**Background**

Operators of storage servers want to add fast solid-state storage, as a cache or a quick tier, without giving up a drive bay. We need a low-profile PCI Express expansion card that carries two M.2 SATA drives. The drives are bought separately and fitted by the user. We expect to make 20,000 cards a year.

**Goals**

- Take two drives 22 mm wide and 80 or 110 mm long, on 0.8 mm boards with key B. They may be single-sided, or have parts up to 1.35 mm tall on both faces.
- Give each drive a 6 Gb/s SATA link, and 3.3 V at up to 2.5 A. A drive gives off about 3.3 W when writing.
- Keep drives below 70 °C with 35 °C air at the card, without relying on chassis airflow. The next slot may be occupied.
- Work with two drives, one or none.
- Let the user change drives on a bench with one cross screwdriver, with no loose screws except the drives' own.
- Show each drive's activity at the bracket.

**Constraints**

- PCI Express CEM, low profile, x4: board 1.57 mm thick at the fingers, bracket 79.2 x 18.42 mm, key centre 59.05 mm from the bracket's outer face.
- Parts at most 14.47 mm high on the front and 2.67 mm on the back; slots are 20.32 mm apart.
- Bracket apart, nothing higher than 68.9 mm above the finger edge; board no longer than 165 mm.
- At most 25 W from the slot.
- At most 150 g with two drives.
- At most 10 N pressing on a drive.

We assemble circuit boards in-house. Outside suppliers offer sheet metal, machining, castings, extrusions, mouldings, wire goods, rubber, finishing and catalogue parts.

# The design

Positions are x from the board's bracket end, y up from the finger edge and z out from the component face, in mm.

## What the slot and the drives demand

**1. Heat.** Two drives writing give 2 x 3.3 = 6.6 W. With the controller, converters and a fan I allow 10 W. At a 15 K air rise that needs 10 / (1.2 x 1005 x 15) = 0.00055 m³/s, about 0.55 l/s.

**2. Power.** Both sockets at full rating take 2 x 2.5 x 3.3 = 16.5 W. I estimate 21 W for the whole card.

**3. Height.** Drives, cooler and any fan share 14.47 mm. The back's 2.67 mm is too shallow for a drive in its socket.

## Two drives in one low-profile card

**4. Side by side.** Even two 80 mm drives end to end take 160 mm before their sockets, and two 110 mm drives take 220 mm, against 165 allowed. Stacked drives would bury one away from the cooler. Side by side at 22.5 pitch they leave 0.5 between them, and a board 147.15 long takes both lengths.

**5. Drive height.** Bought H3.2 sockets hold a drive's underside 1.5 above the board. Parts 1.35 tall underneath then clear it by 0.15. A thermistor strip 0.2 thick cannot fit in that gap, so each bay has a window in the board into which the strip can bend.

**6. Two tail positions.** The 110 mm position has a soldered brass standoff. A fixed one at 80 mm would foul a longer drive, because its pilot stands 0.6 above the drive's underside. A riser on a stud would need spanners and leave its nut loose. I use a plain riser that the drive's own M2 x 5 screw clamps to the board. The screw passes through it into a brass nut soldered behind the board, with about 1.9 of thread. For a 110 mm drive the riser lifts out, and the same screw fits the standoff.

## Getting 6.6 W out of a 14 mm space

**7. Fan or no fan.** A passive sink filling the allowed board, about 165 x 57, has 0.0094 m² of face. At 10 W/m²K that face alone would rise 6.6 / 0.094 = 70 K, giving 105 °C. Fins add area, but a card in the next slot can leave under 2 mm over them, so little fresh air would reach them unaided. I use a fan.

**8. Frameless fan in a pocket.** The pocket floor lies 6.4 above the board. A common 10 mm framed fan would reach 16.4, and its frame would block the sideways outflow. A bare 36 mm impeller throws air straight into the fins. Its hub top is at 14.2, and the blades clear the pocket wall by 3.0.

**9. Sink.** It is 6063-T6 aluminium, 114.5 x 56.5 x 9, with a 2.0 plate and ten fins. The plate alone in copper would weigh 114.5 x 56.5 x 2 x 0.0089 = 115 g. With about 25 g of bare board and 16 g of drives, that passes 150 g. The fins run toward the bracket, whose 26 hexagon vents give about 230 mm² of opening.

**10. Pads.** The plate's underside is at 4.7 and the flash tops are at 3.65. A 1.5 silicone pad fills that 1.05 gap. Three flash chips of 14 x 18 have 756 mm² of area. At a modulus of 0.03 MPa and the full 30% squeeze, they take 0.03 x 0.30 x 756 = 6.8 N.

## Holding the cooler without loading the drives

**11. Posts carry the sink.** If the springs pressed through the pads alone, their 33 N would put over 16 N on each drive, and a single drive would let the sink tilt. Instead the plate rests on four cup-shaped posts. The springs' spare force closes between screw and post.

**12. Springs set by a shoulder.** Each screw's shoulder stops on its cup's floor, so tightening torque does not change the spring's length. The stainless spring has 0.6 wire, a 4.2 mean diameter and five active coils. Its rate is 70,000 x 0.6⁴ / (8 x 4.2³ x 5) = 3.06 N/mm. Compressed from 8.4 to 5.7, it gives 8.3 N.

**13. Captive screws.** An E-clip on each shank lies inside the cup when the screw is tight. Undone, the screw rises 2.2 before the clip meets the plate. Its thread is 2.0 long, so it comes free of the post's thread but stays in the sink. A 7.5 head would overhang the board's top edge by 0.75, and a 6.0 head would end level with it. The heads are 5.5, so they end at 65.9 + 5.5 / 2 = 68.65 and still cover the 4.8 springs. Their cross recess is the drive screws' 2.0, so that one driver turns both, which may make them a special order.

**14. Cushion.** A drive's controller may be 0.35 lower than its flash. Under a single-sided drive the user lays a foam cushion, squeezed from 2.2 to 1.5, which pushes the drive up toward the pad just behind the controller. Double-sided drives have no room for it.

## Making 20,000 a year

- **Board:** six-layer FR4, with reflowed parts on the front. The outline, bevel and key follow the slot standard.
- **Bracket:** nickel-plated steel from a progressive die. Drawn collars in its ears supply thread that the flat sheet lacks.
- **Heat sink:** one extruded section, sawn, then milled for the pocket and cross-cuts, drilled, tapped and anodised.
- **Posts, standoffs, risers and riser nuts:** turned C360 brass. Risers are nickel-plated; the others are tinned for soldering.
- **Impeller and fan base:** moulded PBT with 30% glass. Neither shape needs a sliding core.
- **Light pipes:** moulded clear PC, with pegs headed hot behind the board.
- **Pads and cushions:** die-cut from sheet.
- **Springs:** coiled from stainless wire.
- **Bought:** motor with its driver, bearing and lead; sockets, fan header and plug, screws, washers, clips, thermistors and electronics.

## Order of assembly

1. Solder the posts, standoffs, sockets and header to the board, then the riser nuts and thermistor strips behind it.
2. Stake the light pipes and screw on the bracket.
3. Glue the impeller to the motor's cup and balance it.
4. Screw the fan base into the sink, glue in the motor and hook in its lead.
5. Fit springs, screws and clips to the sink. Mount the cooler and plug in the fan.
6. The user unplugs and lifts off the cooler, fits cushions where allowed, a riser for each 80 mm drive, drives, drive screws and pads, then refits it.

## Checked against the brief

| Target | Verdict |
|---|---|
| 80 and 110 mm drives, parts 1.35 tall on both faces | Lengths met, with 0.35 between a 110 mm drive and the posts; parts underneath not assured, as their 0.15 clearance is no more than a drive may bow under its pad; the pad must be softer or smaller, then tested |
| 6 Gb/s link and 2.5 A for each drive | To be tested; the program leaves out the electronics, but each bay is to have its own converter, sized for 3 A |
| Below 70 °C at 35 °C | To be tested with the next slot occupied, once the pad reaches low controllers; the air alone is expected to reach 50 °C |
| Two drives, one or none | Met; the sink rests on its posts in each case |
| One cross screwdriver, no loose screws | Met; the sprung screws and drive screws share a 2.0 cross recess, and the sprung screws stay in the sink. Changing from 80 to 110 mm leaves a riser over, but no screw or nut |
| Activity lights | To be tested with the electronics; each drive has its own light pipe |
| Slot and bracket interfaces | Met; board 1.57, bracket 79.2 x 18.42, key at 59.05 |
| 14.47 front, 2.67 back | Front drawn at 14.2, with the tolerances of post, sink, fan and screws still to be summed against the 0.27 left; back met, 1.93 at the bracket screws, and even with the board's estimated bow of 0.3 no more than 1.93 + 0.3 = 2.23 |
| 68.9 height | Met only if the board's outline is toleranced downward, as it ends at 68.9 itself; the upper sprung-screw heads end at 68.65 |
| Board up to 165 | Met; 147.15 |
| 25 W | To be tested; estimate 21 W |
| 150 g | To be tested; estimate 135 g with two 80 mm drives, and a few grams more with 110 mm ones. It must be summed again, as sink 54, board 25, drives 16, filled pads about 16 and bracket 12 already make 123 |
| 10 N on a drive | To be tested; 6.8 N on the flash at full squeeze, and 12 x 16 x 0.03 = 5.8 N from a cushion below. If the buyer's limit counts both faces, 12.6 N misses it and the cushion must shrink |

The trade-offs I accept, and what stays open:
- With a card in the next slot, the fan's intake gap can fall to 20.32 - 1.57 - 2.67 - 14.2 = 1.88.
- The controller bridges two 5 Gb/s lanes to two SATA ports, so both drives together cannot reach their full combined rate: 8 against 9.6 Gb/s. I have yet to ask the buyer if that will do.
- A low controller is barely touched by the pad. On a double-sided drive I estimate that the pad misses it by about 0.07. This is open: the pad must be thicker there, and its force worked out anew.
- The bracket collars give only 1.86 of M3 thread, or 0.62 diameters.
- Pad and cushion forces depend on very soft grades, which must be tested with the board's bowing.

design.py (build123d, millimetres) builds the pieces and their assembly, and ends with product, the parts list, where each made piece names the folder of its shop programs. Its other words: bodies: what moves as one, the first standing still; joins: how the copies of a body hold; joints: a tree, each at 0 in the pose drawn; after: joints that move first; flexible: thin and springy; stops: copies that meet at the end of a range; springs: their two ends; cables: drawn only; order: each copy with the way it comes from, and how far; show: about six seconds of the product at work; stands: false if it is held, hung or bolted down; mounted: what a wall, door or bench holds; set: formed after fitting; comes_out: pulls right out; prop: only held or worked on; part_of: the larger machine; yearly: how many are made in a year; spec: the ratings, loads, sizes and flows of such a product; turn: leaves its place by turning; tools: tool points with their payload.

FILE: design.py
"""Low-profile PCIe x4 card for two M.2 SATA drives, with a sprung heat sink and a frameless fan."""
from math import cos, radians, sin, tan

from build123d import *

# Card frame: x from the board's bracket end, y up from the fingers' edge, z out of the component side.

# Board: PCI Express CEM, low profile, x4
BOARD_L, BOARD_H, BOARD_T = 147.15, 68.9, 1.57
EDGE_Y, TAB_Y, EAR_TAB_L = 12.0, 4.5, 15.0
KEY_X, KEY_W, KEY_H = 57.15, 1.9, 8.4
FINGERS_X0, FINGERS_X1, FINGER_CORNER = KEY_X - 12.15, KEY_X + 22.15, 0.5
GUARD_X1 = FINGERS_X0 - 3.65
GUARD_X0 = GUARD_X1 - 8.0
BEVEL, BEVEL_L = 20, 1.2
BRACKET_SCREW_X, BRACKET_SCREW_YS, M3_HOLE = 7.5, (9.35, 63.25), 3.2
M3, M3_PITCH, WASHER_D, WASHER_T = 3.0, 0.5, 7.0, 0.5

# Bracket: PCI Express CEM, low profile; its own x runs across it, out of the component side
SHEET, BEND_R = 0.86, 0.5
BRACKET_FACE = KEY_X - 59.05
BRACKET_W, BRACKET_H, BRACKET_X0, TIP_Y = 18.42, 79.2, -2.84, -10.8
BRACKET_X1 = BRACKET_X0 + BRACKET_W
TONGUE_W, TONGUE_TOP, TIP_L, TIP_ANGLE = 10.2, -3.1, 5.0, 5
TOP_X0, TOP_X1, TOP_L = 1.3, BRACKET_X0 + 20.6, 11.43
SLOT_W, SLOT_OUT, SLOT_X = 4.42, 6.35, 14.3
DIMPLE_D, DIMPLE_H, DIMPLE_OUT, DIMPLE_X = 1.6, 0.7, 8.0, 4.8
LIP_Y0, LIP_Y1, LIP_L = 6.6, 62.6, 4.0
EAR_W, EAR_L, EAR_STRIP_L, COLLAR_H = 7.95, 13.4, 4.5, 1.0  # behind the board, inside the standard's 2.67
RELIEF_W, RELIEF_DEEP = 1.4, 0.9
VENT_AF, VENT_X, VENT_Y, VENT_PITCH_X, VENT_PITCH_Y = 3.2, 2.75, 2.0, 4.5, 3.9  # one thickness clear of the lip's bend
VENT_ROWS = {0: (0, 1), 1: (0.5, 1.5), 2: (0, 1), 3: (0.5, 1.5), 4: (0, 1, 2), 5: (0.5, 1.5), 6: (0, 1, 2), 9: (1.5,),
             10: (2,), 11: (1.5,), 12: (2,), 13: (1.5,), 14: (2,), 15: (0.5, 1.5), 16: (0, 1)}
VENTS = [(VENT_X + c * VENT_PITCH_X, VENT_Y + row * VENT_PITCH_Y) for row, columns in VENT_ROWS.items() for c in columns]

# Light pipes
LIGHT_YS, LIGHT_Z, LIGHT_HOLE, NOSE_D = (55.0, 40.0), 4.5, 3.1, 2.5
PIPE_W, PIPE_X0, LED_X, LED_ROOM = 3.0, 3.3, 7.6, 1.2
PEG_XS, PEG_D, PEG_HOLE, LEG_W = (4.2, 11.0), 1.2, 1.4, 1.8
STAKE_D, STAKE_H = 2.2, 0.6  # the pegs' heads, formed hot behind the board

# Heat sink
SINK_X, SINK_Y, SINK_Z = 20.6, 40.4, 4.7
SINK_L, SINK_W, SINK_H, PLATE_T = 114.5, 56.5, 9.0, 2.0
FINS, FIN_PITCH, FIN_TIP, FIN_ROOT, TIP_R, ROOT_R = 10, 3.5, 1.2, 1.6, 0.4, 0.8
WING_FLAT, WING_OUT, WING_DROP, WING_T = 1.9, 4.7, 4.3, 1.1
CUTS, CUT_X, CUT_PITCH, CUT_R, CUT_W, CUT_DEEP, CUT_SPAN = 8, 6.7, 8.5, 27.0, 2.0, 4.6, 52
FAN_X, POCKET_D, FLOOR_T, MOUTH_W, WING_GAP = 95.0, 42.0, 1.7, 21.0, 27.0
SPRUNG_X, SPRUNG_DX, SPRUNG_DY, SPRUNG_HOLE = 4.8, 106.0, 51.0, 3.4
SPRUNG = [(SPRUNG_X + i * SPRUNG_DX, j * SPRUNG_DY / 2) for i in (0, 1) for j in (1, -1)]
POSTS = [(SINK_X + x, SINK_Y + y) for x, y in SPRUNG]

# Sprung screws, and the soldered posts that carry the sink
M2, M2_PITCH, M2_MOUTH = 2.0, 0.4, 2.2
HEAD_D, HEAD_T, HEAD_TOP, SHANK_D = 5.5, 1.8, 14.2, 3.0
THREAD_L, LAND, GROOVE_D, GROOVE_W = 2.0, 0.8, 1.9, 0.55
CLIP_D, CLIP_T, CLIP_GAP = 4.5, 0.5, 1.61  # DIN 6799 1.9
SPRING_D, SPRING_WIRE, SPRING_COILS, SPRING_FREE = 4.8, 0.6, 5, 8.4  # 8 N each as fitted
POST_D, POST_BORE, POST_MOUTH, POST_FLOOR = 5.8, 4.8, 5.1, 1.2  # a cup that takes the clip and clears a 22110 drive's edge
FOOT_D, FOOT_H, SPIGOT_D, SPIGOT_L, NUT_HOLE = 4.2, 0.6, 3.2, 1.5, 3.4  # the foot leaves room for a solder fillet
PLATE_TOP, HEAD_Z = SINK_Z + PLATE_T, HEAD_TOP - HEAD_T
CLIP_Z = POST_FLOOR + LAND
SCREW_RISE = SINK_Z - CLIP_Z - CLIP_T  # longer than the thread, so each screw comes free of its post and stays in the sink

# Drive bays: M.2 key B, socket height H3.2, for 2280 and 22110, single-sided or with 1.35 of parts underneath (D1 to D3)
BAY_PITCH, FAR_NUT_X = 22.5, 143.7
BAY_YS = (SINK_Y + BAY_PITCH / 2, SINK_Y - BAY_PITCH / 2)
DRIVE_W, DRIVE_L, DRIVE_T, DRIVE_Z, CHIP_H, DRIVE_EDGE_W, DRIVE_EDGE_L = 22.0, 80.0, 0.8, 1.5, 1.35, 19.85, 4.0
CHIP_X, CHIP_PITCH, DRIVE_CHIPS = 15.5, 17.0, [(12, 12, 1.0), *3 * [(14, 18, CHIP_H)]]  # controller and flash
SEAT_X = FAR_NUT_X - 110.0
RISER_X = SEAT_X + DRIVE_L
KEY_B, KEY_M, DRIVE_KEY_W, DRIVE_KEY_L, DRIVE_NOTCH = -5.625, 6.125, 1.2, 3.5, 3.5
SOCKET_W, SOCKET_H, SOCKET_BACK, SOCKET_FRONT = 21.9, 3.2, 4.0, 3.8
SOCKET_PEGS = [(1.75, -10.0, 1.1), (1.75, 10.0, 1.6)]
STANDOFF_D, PILOT_D, PILOT_H, DRIVE_SCREW_L, DRIVE_TILT = 5.0, 3.2, 0.6, 5.0, 20
RISER_BORE, RISER_FOOT_D, RISER_FOOT_L = 2.2, 3.0, 0.4  # the foot keeps a loose riser over its hole
RISER_NUT_T, RISER_NUT_SPIGOT = 1.2, 0.9  # the spigot ends short of the riser's foot
PILOT_TOP = DRIVE_Z + PILOT_H
PAD_X, PAD_L, PAD_W, PAD_T, PAD_HOLE, PAD_R = SEAT_X + 6, 93.0, 20.0, 1.5, 6.0, 1.0
CUSHION_X, CUSHION_L, CUSHION_W, CUSHION_T = SEAT_X + 30, 12.0, 16.0, 2.2  # with its adhesive; it lifts the low controller to the pad
SENSOR_X, SENSOR_L, SENSOR_W, SENSOR_T, SENSOR_FOOT, SENSOR_GAP = SEAT_X + 4, 18.0, 4.0, 0.2, 3.0, 0.5

# Fan
FAN_D, HUB_D, HUB_H, HUB_WALL, FAN_TOP = 36.0, 21.4, 5.2, 1.0, 14.2
BLADES, BLADE_T, BLADE_H, BLADE_PHASE = 9, 1.2, 4.9, 24.5
BLADE_RADII = (10.2, 14.3, 19.0)
BLADE_ROWS = {0: (-40, -30, -17.5), 0.5: (-31, -23, -11), 1: (-16, -12, 1)}  # share of the height: degrees at each radius
FAN_SCREW_D, FAN_SCREW_R, FAN_SCREW_ANGLES, FAN_SCREW_HOLE = 1.6, 16.0, (52, 180, -52), 1.9
FAN_SCREW_L, FAN_SCREW_PITCH = 2.5, 0.35
FAN_SCREWS = [(FAN_SCREW_R * cos(radians(a)), FAN_SCREW_R * sin(radians(a))) for a in FAN_SCREW_ANGLES]
BASE_D, BASE_T, BASE_LEG_W, BOSS_D, BOSS_H = 19.0, 0.9, 4.4, 6.4, 1.6
GUIDE_L, GUIDE_W, RAIL_T, RAIL_L, RAIL_H = 20.0, 6.2, 0.9, 7.0, 2.0  # carries the lead over the sink's sawn edge
HOOK_X, HOOK_W, HOOK_T, HOOK_SLIT, WINDOW_L = 15.5, 1.6, 0.8, 0.8, 5.0
TUBE_D, TUBE_H, DRIVER_T, CORE_D, CORE_Z, CORE_H, SHAFT_D, GLUE_GAP = 4.0, 6.0, 0.6, 15.0, 3.0, 2.6, 1.5, 0.2
RIB_D, RIB_CRUSH = 1.0, 0.04  # crush ribs centre the rotor's cup and the bearing tube in their glued seats
CUP_D, CUP_H, CUP_T, MAGNET_BORE = HUB_D - 2 * HUB_WALL, HUB_H - HUB_WALL, 0.5, 15.6
FLOOR_Z, HUB_Z = SINK_Z + FLOOR_T, FAN_TOP - HUB_H

# Fan header and plug: PH series, four pins at 2.0
HEADER_X, HEADER_Y, HEADER_L, HEADER_W, HEADER_H, HEADER_WALL = 141.6, 15.2, 9.9, 4.5, 6.0, 0.5
HEADER_PITCH, HEADER_PIN, HEADER_HOLE, HEADER_ROW, HEADER_TAIL = 2.0, 0.5, 0.75, 0.55, 3.4
HEADER_FLOOR, PIN_H, PLUG_TOP, PLUG_GRIP = 1.5, 3.5, 8.0, 0.06
HEADER_PINS = [(k - 1.5) * HEADER_PITCH for k in range(4)]
WIRE_D = 0.9

LOW = (Align.CENTER, Align.CENTER, Align.MIN)
HIGH = (Align.CENTER, Align.CENTER, Align.MAX)


def outline(corners):
    """A face through (x, y) or (x, y, radius) corners."""
    with BuildSketch(mode=Mode.PRIVATE) as shape:
        with BuildLine():
            Polyline([c[:2] for c in corners], close=True)
        make_face()
        for x, y, r in (c for c in corners if len(c) == 3):
            fillet(shape.vertices().sort_by_distance((x, y, 0))[0], r)
    return shape.sketch


def board_corners():
    c, k0, k1 = FINGER_CORNER, KEY_X - KEY_W / 2, KEY_X + KEY_W / 2
    return [(0, TAB_Y, 1.5), (EAR_TAB_L, TAB_Y, 1.5), (EAR_TAB_L, EDGE_Y, 1.5), (GUARD_X0, EDGE_Y, 1.5), (GUARD_X0, TAB_Y, 1.5),
            (GUARD_X1, TAB_Y, 1.5), (GUARD_X1, EDGE_Y, 1.5), (FINGERS_X0, EDGE_Y, 1.5), (FINGERS_X0, c), (FINGERS_X0 + c, 0),
            (k0 - c, 0), (k0, c), (k0, KEY_H, 0.9), (k1, KEY_H, 0.9), (k1, c), (k1 + c, 0), (FINGERS_X1 - c, 0), (FINGERS_X1, c),
            (FINGERS_X1, EDGE_Y, 1.0), (BOARD_L, EDGE_Y, 1.0), (BOARD_L, BOARD_H, 2.0), (0, BOARD_H, 2.0)]


def board_face():
    """With a window in each bay, into which a double-sided drive presses the thermistor strip."""
    with BuildSketch(mode=Mode.PRIVATE) as face:
        add(outline(board_corners()))
        with Locations(*[(SENSOR_X + SENSOR_FOOT + SENSOR_GAP, y) for y in BAY_YS]):
            RectangleRounded(SENSOR_L - SENSOR_FOOT + 2 * SENSOR_GAP, SENSOR_W + 2 * SENSOR_GAP, 1.0, align=(Align.MIN, Align.CENTER), mode=Mode.SUBTRACT)
    return face.sketch


def make_board():
    holes = {M3_HOLE: [(BRACKET_SCREW_X, y) for y in BRACKET_SCREW_YS],
             NUT_HOLE: POSTS + [(x, y) for x in (RISER_X, FAR_NUT_X) for y in BAY_YS],
             PEG_HOLE: [(x, y) for x in PEG_XS for y in LIGHT_YS],
             HEADER_HOLE: [(HEADER_X + x, HEADER_Y + HEADER_ROW) for x in HEADER_PINS],
             **{d: [(SEAT_X + x, y + bay) for bay in BAY_YS] for x, y, d in SOCKET_PEGS}}
    rise = BEVEL_L * tan(radians(BEVEL))
    with BuildPart() as board:
        with BuildSketch():
            add(board_face())
            for d, places in holes.items():
                with Locations(*places):
                    Circle(d / 2, mode=Mode.SUBTRACT)
        extrude(amount=BOARD_T)
        with BuildSketch(Plane.YZ.offset(FINGERS_X0)):
            add(outline([(0, 0), (BEVEL_L, 0), (0, rise)]))
            add(outline([(0, BOARD_T - rise), (BEVEL_L, BOARD_T), (0, BOARD_T)]))
        extrude(amount=FINGERS_X1 - FINGERS_X0, mode=Mode.SUBTRACT)
    return board.part


# The bracket's web lies on z = 0 with its outer face up. A flap is (root, heading, fold, corners):
# its corners run along the root and out from the end of its bend.
BEND_OUT = BEND_R + SHEET
EAR_ROOT, LIP_ROOT = BEND_R - BOARD_T, BRACKET_X1 - BEND_OUT
TOP_ROOT, TIP_ROOT = TIP_Y + BRACKET_H - BEND_R, TIP_Y + TIP_L
EAR_Y0, EAR_Y1 = BRACKET_SCREW_YS[0] - EAR_W / 2, BRACKET_SCREW_YS[1] + EAR_W / 2
TONGUE_INSET = (BRACKET_W - TONGUE_W) / 2
TONGUE_X0, TONGUE_X1, SHOULDER_Y = BRACKET_X0 + TONGUE_INSET, BRACKET_X1 - TONGUE_INSET, TONGUE_TOP + TONGUE_INSET
COLLARS = [(y, BRACKET_SCREW_X - BRACKET_FACE - BEND_OUT) for y in BRACKET_SCREW_YS]
DIMPLE = (DIMPLE_X, DIMPLE_OUT - BEND_R)


def bracket_flaps():
    lip, ear, strip, top = (length - BEND_OUT for length in (LIP_L, EAR_L, EAR_STRIP_L, TOP_L + SHEET))
    s0, s1 = (SLOT_OUT - BEND_R + side * SLOT_W / 2 for side in (-1, 1))
    end, r = SLOT_X - SLOT_W / 2, SLOT_W / 2 - 0.1
    return {
        "lip": ((LIP_ROOT, 0), -90, -90, [(-LIP_Y0, 0), (-LIP_Y0, lip, 1.0), (-LIP_Y1, lip, 1.0), (-LIP_Y1, 0)]),
        "top": ((0, TOP_ROOT), 0, 90, [(TOP_X1, 0), (TOP_X1, s0, 0.8), (end, s0, r), (end, s1, r), (TOP_X1, s1, 0.8), (TOP_X1, top, 1.2),
                                       (TOP_X0, top, 1.2), (TOP_X0, 0)]),
        "ears": ((EAR_ROOT, 0), 90, -90, [(EAR_Y1, 0), (EAR_Y1, ear, 1.3), (EAR_Y1 - EAR_W, ear, 1.3), (EAR_Y1 - EAR_W, strip, 1.0),
                                          (EAR_Y0 + EAR_W, strip, 1.0), (EAR_Y0 + EAR_W, ear, 1.3), (EAR_Y0, ear, 1.3), (EAR_Y0, 0)]),
        "tip": ((0, TIP_ROOT), 180, TIP_ANGLE, [(-TONGUE_X0, 0), (-TONGUE_X0, TIP_L, 1.9), (-TONGUE_X1, TIP_L, 1.9), (-TONGUE_X1, 0)])}


def bracket_web():
    """The web's edge, as the run of corners that leads up to each flap."""
    lip, ear, r = LIP_ROOT - RELIEF_DEEP, EAR_ROOT + RELIEF_DEEP, 0.5
    below_lip, above_lip, below_ear = LIP_Y0 - RELIEF_W, LIP_Y1 + RELIEF_W, EAR_Y0 - RELIEF_W
    return {
        "lip": [(TONGUE_X1, TIP_ROOT), (TONGUE_X1, TONGUE_TOP, 1.3), (BRACKET_X1, SHOULDER_Y, 1.3), (BRACKET_X1, below_lip, r),
                (lip, below_lip, r), (lip, LIP_Y0, r), (LIP_ROOT, LIP_Y0)],
        "top": [(LIP_ROOT, LIP_Y1), (lip, LIP_Y1, r), (lip, above_lip, r), (BRACKET_X1, above_lip, r),
                (TOP_X1, above_lip + TOP_X1 - BRACKET_X1, r), (TOP_X1, TOP_ROOT)],
        "ears": [(TOP_X0, TOP_ROOT), (TOP_X0, EAR_Y1, r), (EAR_ROOT, EAR_Y1)],
        "tip": [(EAR_ROOT, EAR_Y0), (ear, EAR_Y0, r), (ear, below_ear, r), (BRACKET_X0, below_ear, 1.0), (BRACKET_X0, SHOULDER_Y, 1.3),
                (TONGUE_X0, TONGUE_TOP, 1.3), (TONGUE_X0, TIP_ROOT)]}


def make_bracket():
    faces = {}
    with BuildPart() as bracket:
        with BuildSketch():
            add(outline([corner for run in bracket_web().values() for corner in run]))
            with Locations(*VENTS):
                RegularPolygon(VENT_AF / 2, 6, major_radius=False, rotation=30, mode=Mode.SUBTRACT)
            with Locations(*[(LIGHT_Z, y) for y in LIGHT_YS]):
                Circle(LIGHT_HOLE / 2, mode=Mode.SUBTRACT)
        extrude(amount=SHEET)
        for name, (root, heading, fold, corners) in bracket_flaps().items():
            frame, centre = Pos(root) * Rot(0, 0, heading), BEND_OUT if fold > 0 else -BEND_R
            with BuildSketch(Plane(frame * Plane.XZ.location)):
                with Locations((corners[-1][0], 0)):
                    Rectangle(corners[0][0] - corners[-1][0], SHEET, align=Align.MIN)
            revolve(axis=Axis((0, 0, centre), (fold, 0, 0)).located(frame), revolution_arc=abs(fold))
            faces[name] = Plane(frame * Pos(0, 0, centre) * Rot(fold, 0, 0) * Pos(0, 0, -centre))
            with BuildSketch(faces[name]):
                add(outline(corners))
            extrude(amount=SHEET)
        with Locations(faces["ears"]), Locations(*COLLARS):  # drawn collars, tapped M3 where the standard has 4-40
            Cylinder((M3 + SHEET) / 2, SHEET + COLLAR_H, align=LOW)
            Cylinder(M3 / 2, SHEET + COLLAR_H, align=LOW, mode=Mode.SUBTRACT)
        for z, mode in ((SHEET, Mode.ADD), (0, Mode.SUBTRACT)):
            with Locations(faces["top"].offset(z)), Locations(DIMPLE):
                Cone(DIMPLE_D / 2 + DIMPLE_H, DIMPLE_D / 2, DIMPLE_H, align=LOW, mode=mode)
    return bracket.part


def sink_corners():
    """The extruded section: tapered fins with round roots, and a wing on each outer fin."""
    half = []
    for k in range(FINS // 2):
        y = (k + 0.5) * FIN_PITCH
        half += [(y - FIN_ROOT / 2, PLATE_T, ROOT_R), (y - FIN_TIP / 2, SINK_H, TIP_R)]
        if k < FINS // 2 - 1:
            half += [(y + FIN_TIP / 2, SINK_H, TIP_R), (y + FIN_ROOT / 2, PLATE_T, ROOT_R)]
    knee, out = (y - FIN_TIP / 2 + wide for wide in (WING_FLAT, WING_OUT))
    web, end = y + FIN_ROOT / 2, SINK_H - WING_DROP
    under = SINK_H + knee - WING_T / cos(radians(45))
    half += [(knee, SINK_H, TIP_R), (out, SINK_H + knee - out, WING_T), (out, end, TIP_R), (out - WING_T, end, TIP_R),
             (out - WING_T, under - out + WING_T, TIP_R), (web, under - web, TIP_R), (web, PLATE_T, TIP_R), (SINK_W / 2, PLATE_T), (SINK_W / 2, 0)]
    return half[::-1] + [(-c[0], *c[1:]) for c in half]


def make_heat_sink():
    with BuildPart() as sink:
        with BuildSketch(Plane.YZ):
            add(outline(sink_corners()))
        extrude(amount=SINK_L)
        with BuildSketch(Plane.XY.offset(SINK_H)):
            with Locations(*[(CUT_X + CUT_R + k * CUT_PITCH, 0) for k in range(CUTS)]):
                SlotArc(Edge.make_circle(CUT_R, start_angle=180 - CUT_SPAN, end_angle=180 + CUT_SPAN), CUT_W)
        extrude(amount=-CUT_DEEP, mode=Mode.SUBTRACT)
        with Locations((FAN_X, 0, FLOOR_T)):
            Cylinder(POCKET_D / 2, SINK_H, align=LOW, mode=Mode.SUBTRACT)
            Box(POCKET_D, MOUTH_W, SINK_H, align=(Align.MIN, Align.CENTER, Align.MIN), mode=Mode.SUBTRACT)
            with Locations(*FAN_SCREWS):
                Hole(FAN_SCREW_D / 2)
        with Locations((FAN_X, 0, PLATE_T)):
            Box(WING_GAP, SINK_W, SINK_H, align=LOW, mode=Mode.SUBTRACT)
        with Locations(*SPRUNG):
            Hole(SPRUNG_HOLE / 2)
    return sink.part


def blade_arc(angles):
    """A blade's middle line at one height, from root to tip."""
    return Edge.make_three_point_arc(*[Vector(r, 0).rotate(Axis.Z, a) for r, a in zip(BLADE_RADII, angles)])

def make_impeller():
    with BuildPart() as blade:
        for share, angles in BLADE_ROWS.items():
            with BuildSketch(Plane.XY.offset(share * BLADE_H)):
                SlotArc(blade_arc(angles), BLADE_T)
        loft()
        Cylinder(FAN_D / 2, 3 * HUB_H, mode=Mode.INTERSECT)
    with BuildPart() as impeller:
        Cylinder(HUB_D / 2, HUB_H, align=LOW)
        fillet(impeller.edges().sort_by(Axis.Z)[-1], 0.3)
        with PolarLocations(0, BLADES):
            add(blade.part)
        Cylinder((CUP_D + GLUE_GAP) / 2, CUP_H, align=LOW, mode=Mode.SUBTRACT)
        fillet(impeller.edges(Select.LAST).filter_by(GeomType.CIRCLE).sort_by(Axis.Z)[-1], 0.4)
        with PolarLocations((CUP_D + RIB_D) / 2 - RIB_CRUSH, BLADES):
            Cylinder(RIB_D / 2, CUP_H + HUB_WALL / 2, align=LOW)
        with BuildSketch(Plane.XY.offset(HUB_H)):  # ring round the gate
            Circle(1.3)
            Circle(0.7, mode=Mode.SUBTRACT)
        extrude(amount=-0.15, mode=Mode.SUBTRACT)
    return impeller.part

def make_fan_base():
    with BuildPart() as base:
        with BuildSketch():
            Circle(BASE_D / 2)
            for angle in FAN_SCREW_ANGLES:
                SlotCenterPoint((FAN_SCREW_R / 2, 0), (FAN_SCREW_R, 0), BASE_LEG_W, rotation=angle)
            Rectangle(GUIDE_L, GUIDE_W, align=(Align.MIN, Align.CENTER))
        extrude(amount=BASE_T)
        Cylinder(BOSS_D / 2, BOSS_H, align=LOW)
        with Locations((HOOK_X, 0)):  # strain relief: the lead dips into a window, under two hooks
            Box(WINDOW_L, GUIDE_W - 2 * RAIL_T, BASE_T, align=LOW, mode=Mode.SUBTRACT)
            with GridLocations(0, GUIDE_W - RAIL_T, 1, 2):
                Box(RAIL_L, RAIL_T, RAIL_H, align=LOW)
            with Locations((0, 0, RAIL_H)):
                Box(HOOK_W, GUIDE_W, HOOK_T, align=HIGH)
                Box(HOOK_W, HOOK_SLIT, HOOK_T, align=HIGH, mode=Mode.SUBTRACT)
        Hole((TUBE_D + GLUE_GAP) / 2)
        with PolarLocations((TUBE_D + RIB_D) / 2 - RIB_CRUSH, 3):
            Cylinder(RIB_D / 2, BOSS_H, align=LOW)
        with Locations(*FAN_SCREWS):
            Hole(FAN_SCREW_HOLE / 2)
    return base.part


def make_fan_stator():
    with BuildPart() as stator:
        Cylinder(TUBE_D / 2, TUBE_H, align=LOW)
        with Locations((0, 0, BOSS_H)):
            Cylinder(BASE_D / 2, DRIVER_T, align=LOW)
        with Locations((0, 0, CORE_Z)):
            Cylinder(CORE_D / 2, CORE_H, align=LOW)
        with Locations((0, 0, BASE_T)):
            Cylinder(SHAFT_D / 2 + 0.02, TUBE_H, align=LOW, mode=Mode.SUBTRACT)
    return stator.part


def make_fan_rotor():
    with BuildPart() as rotor:
        Cylinder(CUP_D / 2, CUP_H, align=LOW)
        fillet(rotor.edges().sort_by(Axis.Z)[-1], CUP_T + 0.1)
        Cylinder(MAGNET_BORE / 2, CUP_H - CUP_T, align=LOW, mode=Mode.SUBTRACT)
        with Locations((0, 0, CUP_H)):
            Cylinder(SHAFT_D / 2, HUB_Z + CUP_H - FLOOR_Z - BASE_T, align=HIGH)
    return rotor.part


def make_light_pipe(staked=True):
    """As moulded, its pegs are plain and as much longer as their heads need."""
    top, low, x0, x1 = LIGHT_Z + PIPE_W / 2, LIGHT_Z - PIPE_W / 2, LED_X - PIPE_W / 2, LED_X + PIPE_W / 2
    near, far = PEG_XS[0] + LEG_W / 2, PEG_XS[1] - LEG_W / 2
    with BuildPart() as pipe:
        with BuildSketch(Plane.XZ):  # two legs, a foot over the LED and a mirror at 45 degrees
            add(outline([(PIPE_X0, 0), (near, 0), (near, low, 0.4), (x0, low, 0.4), (x0, LED_ROOM), (far, LED_ROOM), (far, 0),
                         (far + LEG_W, 0), (far + LEG_W, low, 0.8), (x1, low), (x0, top), (PIPE_X0, top)]))
        extrude(amount=PIPE_W / 2, both=True)
        with Locations(Plane.YZ.offset(BRACKET_FACE)), Locations((0, LIGHT_Z)):
            Cylinder(NOSE_D / 2, PIPE_X0 - BRACKET_FACE, align=LOW)
        with Locations(*[(x, 0, -BOARD_T) for x in PEG_XS]):
            Cylinder(PEG_D / 2, BOARD_T, align=LOW)
            end = STAKE_D if staked else PEG_D
            Cylinder(end / 2, STAKE_H * (STAKE_D / end) ** 2, align=HIGH)
    return pipe.part


def make_post():
    """The sink lies on its rim and the screw's shoulder on its floor, so the spring's spare force never reaches board or drives."""
    with BuildPart() as post:
        Cylinder(FOOT_D / 2, FOOT_H, align=LOW)
        Cylinder(SPIGOT_D / 2, SPIGOT_L, align=HIGH)
        with Locations((0, 0, SINK_Z)):
            Cylinder(POST_D / 2, SINK_Z - FOOT_H, align=HIGH)
            CounterSinkHole(POST_BORE / 2, POST_MOUTH / 2, SINK_Z - POST_FLOOR, 90)
        with Locations((0, 0, POST_FLOOR)):
            CounterSinkHole(M2 / 2, M2_MOUTH / 2, counter_sink_angle=90)
    return post.part


def make_standoff():
    """Carries the tail of a 22110 drive; its pilot stands in the drive's notch."""
    with BuildPart() as standoff:
        Cylinder(STANDOFF_D / 2, DRIVE_Z, align=LOW)
        Cylinder(PILOT_D / 2, PILOT_TOP, align=LOW)
        Cylinder(SPIGOT_D / 2, SPIGOT_L, align=HIGH)
        with Locations((0, 0, PILOT_TOP)):
            CounterSinkHole(M2 / 2, M2_MOUTH / 2, counter_sink_angle=90)
    return standoff.part


def make_riser():
    """Carries the tail of a 2280 drive, whose own screw clamps it to the board; it lifts out for a 22110."""
    with BuildPart() as riser:
        Cylinder(STANDOFF_D / 2, DRIVE_Z, align=LOW)
        Cylinder(PILOT_D / 2, PILOT_TOP, align=LOW)
        Cylinder(RISER_FOOT_D / 2, RISER_FOOT_L, align=HIGH)
        Hole(RISER_BORE / 2)
    return riser.part


def make_riser_nut():
    """Soldered in from behind, so the drive screw pulls its flange against the board."""
    with BuildPart() as nut:
        Cylinder(STANDOFF_D / 2, RISER_NUT_T, align=HIGH)
        Cylinder(SPIGOT_D / 2, RISER_NUT_SPIGOT, align=LOW)
        with Locations((0, 0, RISER_NUT_SPIGOT)):
            CounterSinkHole(M2 / 2, M2_MOUTH / 2, counter_sink_angle=90)
    return nut.part


def make_spring():
    with BuildPart() as spring:
        Cylinder(SPRING_D / 2, HEAD_Z - PLATE_TOP, align=LOW)
        Hole(SPRING_D / 2 - SPRING_WIRE)
    return spring.part


def cross_recess(top, span, deep):
    with BuildPart(mode=Mode.PRIVATE) as recess:
        with Locations((0, 0, top)):
            for angle in (0, 90):
                Box(span, span / 4, deep, rotation=(0, 0, angle), align=HIGH)
            Box(span / 2.2, span / 2.2, deep, rotation=(0, 0, 45), align=HIGH)
            Cone(span / 6, span / 2, deep, align=HIGH, mode=Mode.INTERSECT)
    return recess.part


def make_sprung_screw():
    shank = HEAD_Z - POST_FLOOR
    with BuildPart() as screw:
        Cylinder(HEAD_D / 2, HEAD_T, align=LOW)
        fillet(screw.edges().filter_by(GeomType.CIRCLE), 0.3)
        Cylinder(SHANK_D / 2, shank, align=HIGH)
        with Locations((0, 0, LAND - shank)):
            Cylinder(SHANK_D, GROOVE_W, align=LOW, mode=Mode.SUBTRACT)
            Cylinder(GROOVE_D / 2, GROOVE_W, align=LOW)
        Cylinder(M2 / 2, shank + THREAD_L, align=HIGH)
        add(cross_recess(HEAD_T, M2, 0.6), mode=Mode.SUBTRACT)  # the drive screws' recess, for the same driver
    return screw.part


def pan_screw(d, length, head, high):
    with BuildPart() as screw:
        Cylinder(head / 2, high, align=LOW)
        fillet(screw.edges().sort_by(Axis.Z)[-1], high / 2)
        Cylinder(d / 2, length, align=HIGH)
        add(cross_recess(high, d, 0.6 * high), mode=Mode.SUBTRACT)
    return screw.part


def make_washer():
    with BuildPart() as washer:
        Cylinder(WASHER_D / 2, WASHER_T, align=LOW)
        Hole(M3_HOLE / 2)
    return washer.part


def make_clip():
    with BuildPart() as clip:
        with BuildSketch():
            Circle(CLIP_D / 2)
            Circle(GROOVE_D / 2, mode=Mode.SUBTRACT)
            Rectangle(CLIP_D, CLIP_GAP, align=(Align.MIN, Align.CENTER), mode=Mode.SUBTRACT)
        extrude(amount=CLIP_T)
    return clip.part


def make_socket():
    roof = DRIVE_Z + DRIVE_T + 0.05
    with BuildPart() as socket:
        with Locations(((SOCKET_FRONT - SOCKET_BACK) / 2, 0)):
            Box(SOCKET_FRONT + SOCKET_BACK, SOCKET_W, SOCKET_H, align=LOW)
        with BuildSketch(Plane.XZ):  # the mouth takes a tilted drive
            add(outline([(0, DRIVE_Z), (SOCKET_FRONT, DRIVE_Z), (SOCKET_FRONT, roof + SOCKET_FRONT * tan(radians(DRIVE_TILT))), (0, roof)]))
        extrude(amount=DRIVE_EDGE_W / 2 + 0.15, both=True, mode=Mode.SUBTRACT)
        with Locations((0, KEY_B)):
            Box(2 * DRIVE_KEY_L - DRIVE_KEY_W, DRIVE_KEY_W - 0.1, SOCKET_H, align=LOW)
        for x, y, hole in SOCKET_PEGS:
            with Locations((x, y)):
                Cylinder(hole / 2 - 0.05, 0.8, align=HIGH)
    return socket.part


def make_drive():
    with BuildPart() as drive:
        with BuildSketch():
            Rectangle(DRIVE_L, DRIVE_EDGE_W, align=(Align.MIN, Align.CENTER))
            with Locations((DRIVE_EDGE_L, 0)):
                Rectangle(DRIVE_L - DRIVE_EDGE_L, DRIVE_W, align=(Align.MIN, Align.CENTER))
            with Locations((0, KEY_B), (0, KEY_M)):
                SlotOverall(2 * DRIVE_KEY_L, DRIVE_KEY_W, mode=Mode.SUBTRACT)
            with Locations((DRIVE_L, 0)):
                Circle(DRIVE_NOTCH / 2, mode=Mode.SUBTRACT)
        extrude(amount=DRIVE_T)
        for k, chip in enumerate(DRIVE_CHIPS):
            with Locations((CHIP_X + k * CHIP_PITCH, 0, DRIVE_T)):
                Box(*chip, align=LOW)
    return drive.part


def make_thermal_pad():
    with BuildPart() as pad:
        with BuildSketch():
            RectangleRounded(PAD_L, PAD_W, PAD_R, align=(Align.MIN, Align.CENTER))
            with Locations((RISER_X - PAD_X, 0)):
                Circle(PAD_HOLE / 2, mode=Mode.SUBTRACT)
        extrude(amount=PAD_T)
    return pad.part


def make_cushion():
    with BuildPart() as cushion:
        with BuildSketch():
            RectangleRounded(CUSHION_L, CUSHION_W, PAD_R)
        extrude(amount=CUSHION_T)
    return cushion.part


def make_sensor():
    path = [(0, -BOARD_T), (SENSOR_FOOT + 2 * SENSOR_GAP, -BOARD_T), (SENSOR_L - SENSOR_FOOT, DRIVE_Z), (SENSOR_L, DRIVE_Z)]
    with BuildPart() as sensor:
        with BuildSketch(Plane.XZ):
            add(outline(path + [(x, z - SENSOR_T) for x, z in path[::-1]]))
        extrude(amount=SENSOR_W / 2, both=True)
    return sensor.part


def make_fan_header():
    with BuildPart() as header:
        Box(HEADER_L, HEADER_W, HEADER_H, align=LOW)
        with Locations((0, 0, HEADER_FLOOR)):
            Box(HEADER_L - 2 * HEADER_WALL, HEADER_W - 2 * HEADER_WALL, HEADER_H, align=LOW, mode=Mode.SUBTRACT)
        with Locations(*[(x, HEADER_ROW, -HEADER_TAIL) for x in HEADER_PINS]):
            Box(HEADER_PIN, HEADER_PIN, HEADER_TAIL + HEADER_FLOOR + PIN_H, align=LOW)
    return header.part


def make_fan_plug():
    with BuildPart() as plug:
        Box(HEADER_L - 2 * HEADER_WALL, HEADER_W - 2 * HEADER_WALL + PLUG_GRIP, PLUG_TOP - HEADER_FLOOR, align=LOW)
        with Locations((0, 0, HEADER_H - HEADER_FLOOR)):
            Box(HEADER_L, HEADER_W, PLUG_TOP - HEADER_H, align=LOW)
        with Locations(*[(x, HEADER_ROW) for x in HEADER_PINS]):
            Box(HEADER_PIN, HEADER_PIN, PIN_H + 0.5, align=LOW, mode=Mode.SUBTRACT)
    return plug.part


CARD = Pos(0, 0, -TIP_Y) * Rot(90, 0, 0)
SINK = CARD * Pos(SINK_X, SINK_Y, SINK_Z)
FAN = SINK * Pos(FAN_X, 0, -SINK_Z)

if __name__ == "__main__":
    post, standoff, riser, spring, screw, clip = make_post(), make_standoff(), make_riser(), make_spring(), make_sprung_screw(), make_clip()
    pipe, socket, drive, pad, cushion, sensor = make_light_pipe(), make_socket(), make_drive(), make_thermal_pad(), make_cushion(), make_sensor()
    washer, bracket_screw, fan_screw = make_washer(), pan_screw(M3, 4, 5.6, 2.4), pan_screw(FAN_SCREW_D, FAN_SCREW_L, 4.0, 0.6)
    drive_screw, riser_nut = pan_screw(M2, DRIVE_SCREW_L, 5.0, 1.0), make_riser_nut()
    assembly = Compound(children=[
        CARD * Pos(0, 0, -BOARD_T) * make_board(),  # Board-1
        CARD * Pos(BRACKET_FACE + SHEET, 0, 0) * Rot(0, -90, 0) * make_bracket(),  # Bracket-1
        *[CARD * Pos(BRACKET_SCREW_X, y) * washer for y in BRACKET_SCREW_YS],  # Washer
        *[CARD * Pos(BRACKET_SCREW_X, y, WASHER_T) * bracket_screw for y in BRACKET_SCREW_YS],  # Bracket screw
        *[CARD * Pos(0, y) * pipe for y in LIGHT_YS],  # Light pipe
        *[CARD * Pos(x, y) * post for x, y in POSTS],  # Post
        *[CARD * Pos(FAR_NUT_X, y) * standoff for y in BAY_YS],  # Standoff
        *[CARD * Pos(RISER_X, y) * riser for y in BAY_YS],  # Riser
        *[CARD * Pos(RISER_X, y, -BOARD_T) * riser_nut for y in BAY_YS],  # Riser nut
        *[CARD * Pos(SEAT_X, y) * socket for y in BAY_YS],  # Drive socket
        *[CARD * Pos(SENSOR_X, y) * sensor for y in BAY_YS],  # Thermistor strip
        *[CARD * Pos(CUSHION_X, y) * cushion for y in BAY_YS],  # Cushion
        *[CARD * Pos(SEAT_X, y, DRIVE_Z) * drive for y in BAY_YS],  # Drive
        *[CARD * Pos(RISER_X, y, DRIVE_Z + DRIVE_T) * drive_screw for y in BAY_YS],  # Drive screw
        CARD * Pos(HEADER_X, HEADER_Y) * make_fan_header(),  # Fan header-1
        CARD * Pos(HEADER_X, HEADER_Y, HEADER_FLOOR) * make_fan_plug(),  # Fan plug-1
        SINK * make_heat_sink(),  # Heat sink-1
        *[CARD * Pos(PAD_X, y, SINK_Z - PAD_T) * pad for y in BAY_YS],  # Thermal pad
        *[CARD * Pos(x, y, PLATE_TOP) * spring for x, y in POSTS],  # Spring
        *[CARD * Pos(x, y, HEAD_Z) * Rot(0, 0, -20) * screw for x, y in POSTS],  # Sprung screw
        *[CARD * Pos(x, y, CLIP_Z) * clip for x, y in POSTS],  # E-clip
        FAN * Pos(0, 0, FLOOR_Z) * make_fan_base(),  # Fan base-1
        *[FAN * Pos(x, y, FLOOR_Z + BASE_T) * fan_screw for x, y in FAN_SCREWS],  # Fan screw
        FAN * Pos(0, 0, FLOOR_Z) * make_fan_stator(),  # Fan stator-1
        FAN * Pos(0, 0, HUB_Z) * make_fan_rotor(),  # Fan rotor-1
        FAN * Pos(0, 0, HUB_Z) * Rot(0, 0, BLADE_PHASE) * make_impeller(),  # Impeller-1
    ])


def at(x, y, z):
    return list((CARD * Pos(x, y, z)).position)


def copies(name, count=2):
    return [f"{name}-{k + 1}" for k in range(count)]


def fan_wire(k, colour):
    """From the driver board, under the base's hooks and in a slack loop down to the plug."""
    x, side = SINK_X + FAN_X, (k - 1.5) * WIRE_D * 1.1
    z = FLOOR_Z + BASE_T + WIRE_D / 2 + 0.05
    return {"d": WIRE_D, "finish": f"{colour} plastic", "through": [
        ["sink", at(x + BASE_D / 2, SINK_Y + side, z), [1, 0, 0]],
        ["sink", at(x + HOOK_X - WINDOW_L / 2, SINK_Y + side, z), [1, 0, 0]],
        ["sink", at(x + HOOK_X, SINK_Y + side, FLOOR_Z + RAIL_H - HOOK_T - WIRE_D / 2 - 0.05), [1, 0, 0]],
        ["sink", at(x + HOOK_X + WINDOW_L / 2, SINK_Y + side, z), [1, 0, 0]],
        ["sink", at(x + GUIDE_L, SINK_Y + side, z), [1, 0, 0]],
        ["frame", at(139.5, 42.5 + side, z), [1, 0.3, 0.1]],
        ["frame", at(142 + side, 39, z - 2), [-0.3, 0.2, -1]],
        ["frame", at(138.5 + side, 29, z - 3), [0, 0, -1]],
        ["frame", at(HEADER_X + HEADER_PINS[k] * 0.8, HEADER_Y + 4, PLUG_TOP + 3), [0.2, -0.5, -1]],
        ["frame", at(HEADER_X + HEADER_PINS[k], HEADER_Y + HEADER_ROW, PLUG_TOP), [0, 1, 0]]]}


FRONT, BACK = [0, -1, 0], [0, 1, 0]
UNDONE = 360 * SCREW_RISE / M2_PITCH
SCREW_JOINTS = [f"screw {k + 1}" for k in range(4)]
MOTOR = "fan motor 12 V 0.8 W, brushless, four wires, 19.4 x 7, 6000 rpm, 4 CFM 25 Pa with its impeller"

product = {
    "name": "Dual M.2 SATA expansion card",
    "yearly": 20000,
    "pieces": {
        "Board": {"folder": "board", "material": "FR4", "finish": "#5a2d66 plastic"},  # purple solder mask, gold fingers
        "Bracket": {"folder": "bracket", "material": "steel DC01", "finish": "nickel",
                    "threads": [{"male": False, "d": M3, "pitch": M3_PITCH, "from": [-BOARD_T, y, BRACKET_FACE + SHEET - BRACKET_SCREW_X],
                                 "to": [-BOARD_T - SHEET - COLLAR_H, y, BRACKET_FACE + SHEET - BRACKET_SCREW_X]} for y in BRACKET_SCREW_YS]},
        "Heat sink": {"folder": "heat_sink", "material": "aluminium 6063-T6", "finish": "#e0a176 anodised aluminium"},
        "Impeller": {"folder": "impeller", "material": "PBT-GF30 V0", "finish": "black plastic"},
        "Fan base": {"folder": "fan_base", "material": "PBT-GF30 V0", "finish": "black plastic"},
        "Light pipe": {"folder": "light_pipe", "material": "PC", "finish": "clear", "set": True},
        "Post": {"folder": "post", "material": "brass C360", "finish": "tin"},
        "Standoff": {"folder": "standoff", "material": "brass C360", "finish": "tin"},
        "Riser": {"folder": "riser", "material": "brass C360", "finish": "nickel"},
        "Riser nut": {"folder": "riser_nut", "material": "brass C360", "finish": "tin"},
        "Spring": {"folder": "spring", "material": "stainless steel 304", "finish": "stainless steel"},  # spring-hard wire
        "Thermal pad": {"folder": "thermal_pad", "material": "silicone", "finish": "#2a5fa8 rubber"},  # very soft filled gap pad, 3 W/mK, modulus 0.03 MPa
        "Cushion": {"folder": "cushion", "material": "foam", "finish": "black rubber"},  # soft urethane, 30 kPa when squeezed by a third
        "Sprung screw": {"bought": "captive heat-sink shoulder screw M2, shoulder 3 x 11.2, head 5.5, cross recess as on the drive screws", "material": "steel", "finish": "nickel", "grams": 1.0,
                         "threads": [{"male": True, "d": M2, "pitch": M2_PITCH, "from": [0, 0, POST_FLOOR - HEAD_Z], "to": [0, 0, POST_FLOOR - HEAD_Z - THREAD_L]}]},
        "E-clip": {"bought": "DIN6799 1.9", "finish": "stainless steel"},
        "Washer": {"bought": "ISO7089 M3", "finish": "nickel"},
        "Bracket screw": {"bought": "ISO7045 M3x4 with locking patch", "finish": "nickel"},
        "Drive screw": {"bought": "M.2 wafer-head screw M2x5, head 5", "material": "steel", "finish": "nickel", "grams": 0.3,
                        "threads": [{"male": True, "d": M2, "pitch": M2_PITCH, "from": [0, 0, 0], "to": [0, 0, -DRIVE_SCREW_L]}]},
        "Fan screw": {"bought": "wafer-head screw M1.6x2.5, head 4, with locking patch", "material": "steel", "finish": "nickel", "grams": 0.1,
                      "threads": [{"male": True, "d": FAN_SCREW_D, "pitch": FAN_SCREW_PITCH, "from": [0, 0, 0], "to": [0, 0, -FAN_SCREW_L]}]},
        # The motor comes with its driver, bearing and lead, and is steel, copper, ferrite and laminate
        "Fan stator": {"bought": MOTOR, "material": "steel", "finish": "black plastic", "grams": 3.5},
        "Fan rotor": {"bought": MOTOR, "material": "steel", "finish": "zinc steel", "grams": 2.5},
        "Fan header": {"bought": "wire-to-board header, 4 pins at 2.0, upright", "material": "PA6", "finish": "white plastic", "grams": 0.3},
        "Fan plug": {"bought": "crimp plug, 4 ways at 2.0", "material": "PA6", "finish": "white plastic", "grams": 0.2},
        "Drive socket": {"bought": "M.2 socket, key B, H3.2, 67 contacts", "material": "LCP", "finish": "black plastic", "grams": 0.8},
        "Thermistor strip": {"bought": "film thermistor 10k NTC on polyimide, 18 x 4, its tip 5 over its foot when free", "material": "polyimide", "finish": "#c98a1e plastic", "grams": 0.05, "flexible": True},
        "Drive": {"bought": "M.2 2280 SATA drive 3.3 V 3.3 W", "material": "FR4", "finish": "#1d2a24 plastic", "grams": 8, "prop": True},
    },

    "bodies": {
        "frame": ["Board-1"],
        "sink": ["Heat sink-1", "Fan base-1", "Fan stator-1", *copies("Fan screw", 3), *copies("Thermal pad"), *copies("Spring", 4)],
        "rotor": ["Fan rotor-1", "Impeller-1"],
        **{name: [f"Sprung screw-{k + 1}", f"E-clip-{k + 1}"] for k, name in enumerate(SCREW_JOINTS)},
    },
    "joins": [
        *[[c, "Board-1", "solder"] for c in (*copies("Post", 4), *copies("Standoff"), *copies("Drive socket"), *copies("Riser nut"), *copies("Thermistor strip"), "Fan header-1")],
        *[[c, "Board-1", "stake"] for c in copies("Light pipe")],
        # The cushions are packed loose on their liner: the user lays one under a single-sided drive only, and it peels off for a double-sided one
        *[[c, "Board-1", "glue"] for c in copies("Cushion")],
        *[[c, "Heat sink-1", "glue"] for c in copies("Thermal pad")],  # the pads cling by their own tack, and peel off
        ["Fan plug-1", "Fan header-1", "press"],  # held by its contacts and two detent bumps, and pulled by hand
        ["Fan stator-1", "Fan base-1", "glue"],
        ["Impeller-1", "Fan rotor-1", "glue"],
    ],

    "joints": [
        # At 0 it lies level on the four posts, with two drives, one or none
        {"name": "lift", "type": "slide", "on": "frame", "moves": "sink", "at": at(SINK_X + SINK_L / 2, SINK_Y, SINK_Z), "axis": FRONT,
         "range": [0, SCREW_RISE], "comes_out": True, "after": dict.fromkeys(SCREW_JOINTS, UNDONE)},
        {"name": "fan", "type": "hinge", "on": "sink", "moves": "rotor", "at": at(SINK_X + FAN_X, SINK_Y, HUB_Z), "axis": FRONT},
        *[{"name": name, "type": "screw", "on": "frame", "moves": name, "at": at(x, y, HEAD_Z), "axis": FRONT, "pitch": M2_PITCH, "range": [0, UNDONE], "comes_out": True}
          for name, (x, y) in zip(SCREW_JOINTS, POSTS)],
    ],
    "stops": [stop for k, name in enumerate(SCREW_JOINTS) for stop in (
        {"joint": "lift", "at": 0, "between": ["Heat sink-1", f"Post-{k + 1}"]},
        {"joint": name, "at": 0, "between": [f"Sprung screw-{k + 1}", f"Post-{k + 1}"]},
        {"joint": name, "at": UNDONE, "between": [f"E-clip-{k + 1}", "Heat sink-1"]})],
    "springs": [{"copy": f"Spring-{k + 1}", "from": ["sink", at(x, y, PLATE_TOP)], "to": [SCREW_JOINTS[k], at(x, y, HEAD_Z)]} for k, (x, y) in enumerate(POSTS)],
    "cables": [fan_wire(k, colour) for k, colour in enumerate(("black", "yellow", "green", "blue"))],
    "order": [
        {"put": ["Board-1"]},
        {"put": [*copies("Post", 4), *copies("Standoff"), *copies("Drive socket"), "Fan header-1"], "from": FRONT, "travel": 15},
        {"put": [*copies("Riser nut"), *copies("Thermistor strip")], "from": BACK, "travel": 10},
        {"put": copies("Light pipe"), "from": FRONT, "travel": 15},
        {"put": ["Bracket-1"], "from": [-1, 0, 0], "travel": 25},
        {"put": copies("Washer"), "from": FRONT, "travel": 20},
        {"put": copies("Bracket screw"), "from": FRONT, "travel": 20},
        # The card ships with its cooler on and its bays bare; the user takes that off and fits cushions, risers, drives, drive screws and pads
        {"put": [*copies("Cushion"), *copies("Riser")], "from": FRONT, "travel": 10},
        {"put": copies("Drive"), "turn": {"at": at(SEAT_X, SINK_Y, DRIVE_Z + DRIVE_T), "axis": [0, 0, -1], "angle": DRIVE_TILT},
         "from": [cos(radians(DRIVE_TILT)), -sin(radians(DRIVE_TILT)), 0], "travel": 15},
        {"put": copies("Drive screw"), "from": FRONT, "travel": 15},
        # The hub is pushed over the cup on the bench, and the rotor is run and trimmed for balance there
        {"group": "motor", "steps": [{"put": ["Fan stator-1", "Fan rotor-1"]}, {"put": ["Impeller-1"], "from": FRONT, "travel": 15}]},
        {"group": "cooler", "steps": [
            {"put": ["Heat sink-1"]},
            {"put": ["Fan base-1"], "from": FRONT, "travel": 15},
            {"put": copies("Fan screw", 3), "from": FRONT, "travel": 15},
            {"put": ["@motor"], "from": FRONT, "travel": 15},
            {"put": copies("Spring", 4), "from": FRONT, "travel": 15},
            {"put": copies("Sprung screw", 4), "from": FRONT, "travel": 20},
            {"put": copies("E-clip", 4), "from": [-1, 0, 0], "travel": 8},
            {"put": copies("Thermal pad"), "from": BACK, "travel": 10}]},
        {"put": ["@cooler"], "from": FRONT, "travel": 25},
        {"put": ["Fan plug-1"], "from": FRONT, "travel": 15},
    ],
    "show": [
        {"move": dict.fromkeys(SCREW_JOINTS, UNDONE), "seconds": 0.8}, {"move": {"lift": SCREW_RISE}, "seconds": 0.5}, {"move": {"lift": 0}, "seconds": 0.5},
        {"move": dict.fromkeys(SCREW_JOINTS, 0), "seconds": 0.8}, {"light": True, "seconds": 0.4}, {"move": {"fan": 1440}, "seconds": 3, "steady": True},
    ],
    "stands": False, "mounted": ["Bracket-1"], "part_of": "storage server",  # the slot holds the fingers too
    "spec": {
        "mates": [["Board-1", "PCIe card"], ["Bracket-1", "PCIe bracket"], ["Drive-1", "M.2 card"]],
        "swap": {"pull": [0, 0, 1], "grip": "Bracket-1", "tools": True},  # with the host off, and its screw in the flange undone
        "air": {"in": [1, 0, 0], "watts": 10, "rise": 15},  # the one fan draws at its face, near this end, and blows toward the bracket
        "volts": 12, "watts": 10, "grams": 135,  # with two drives
    },
}
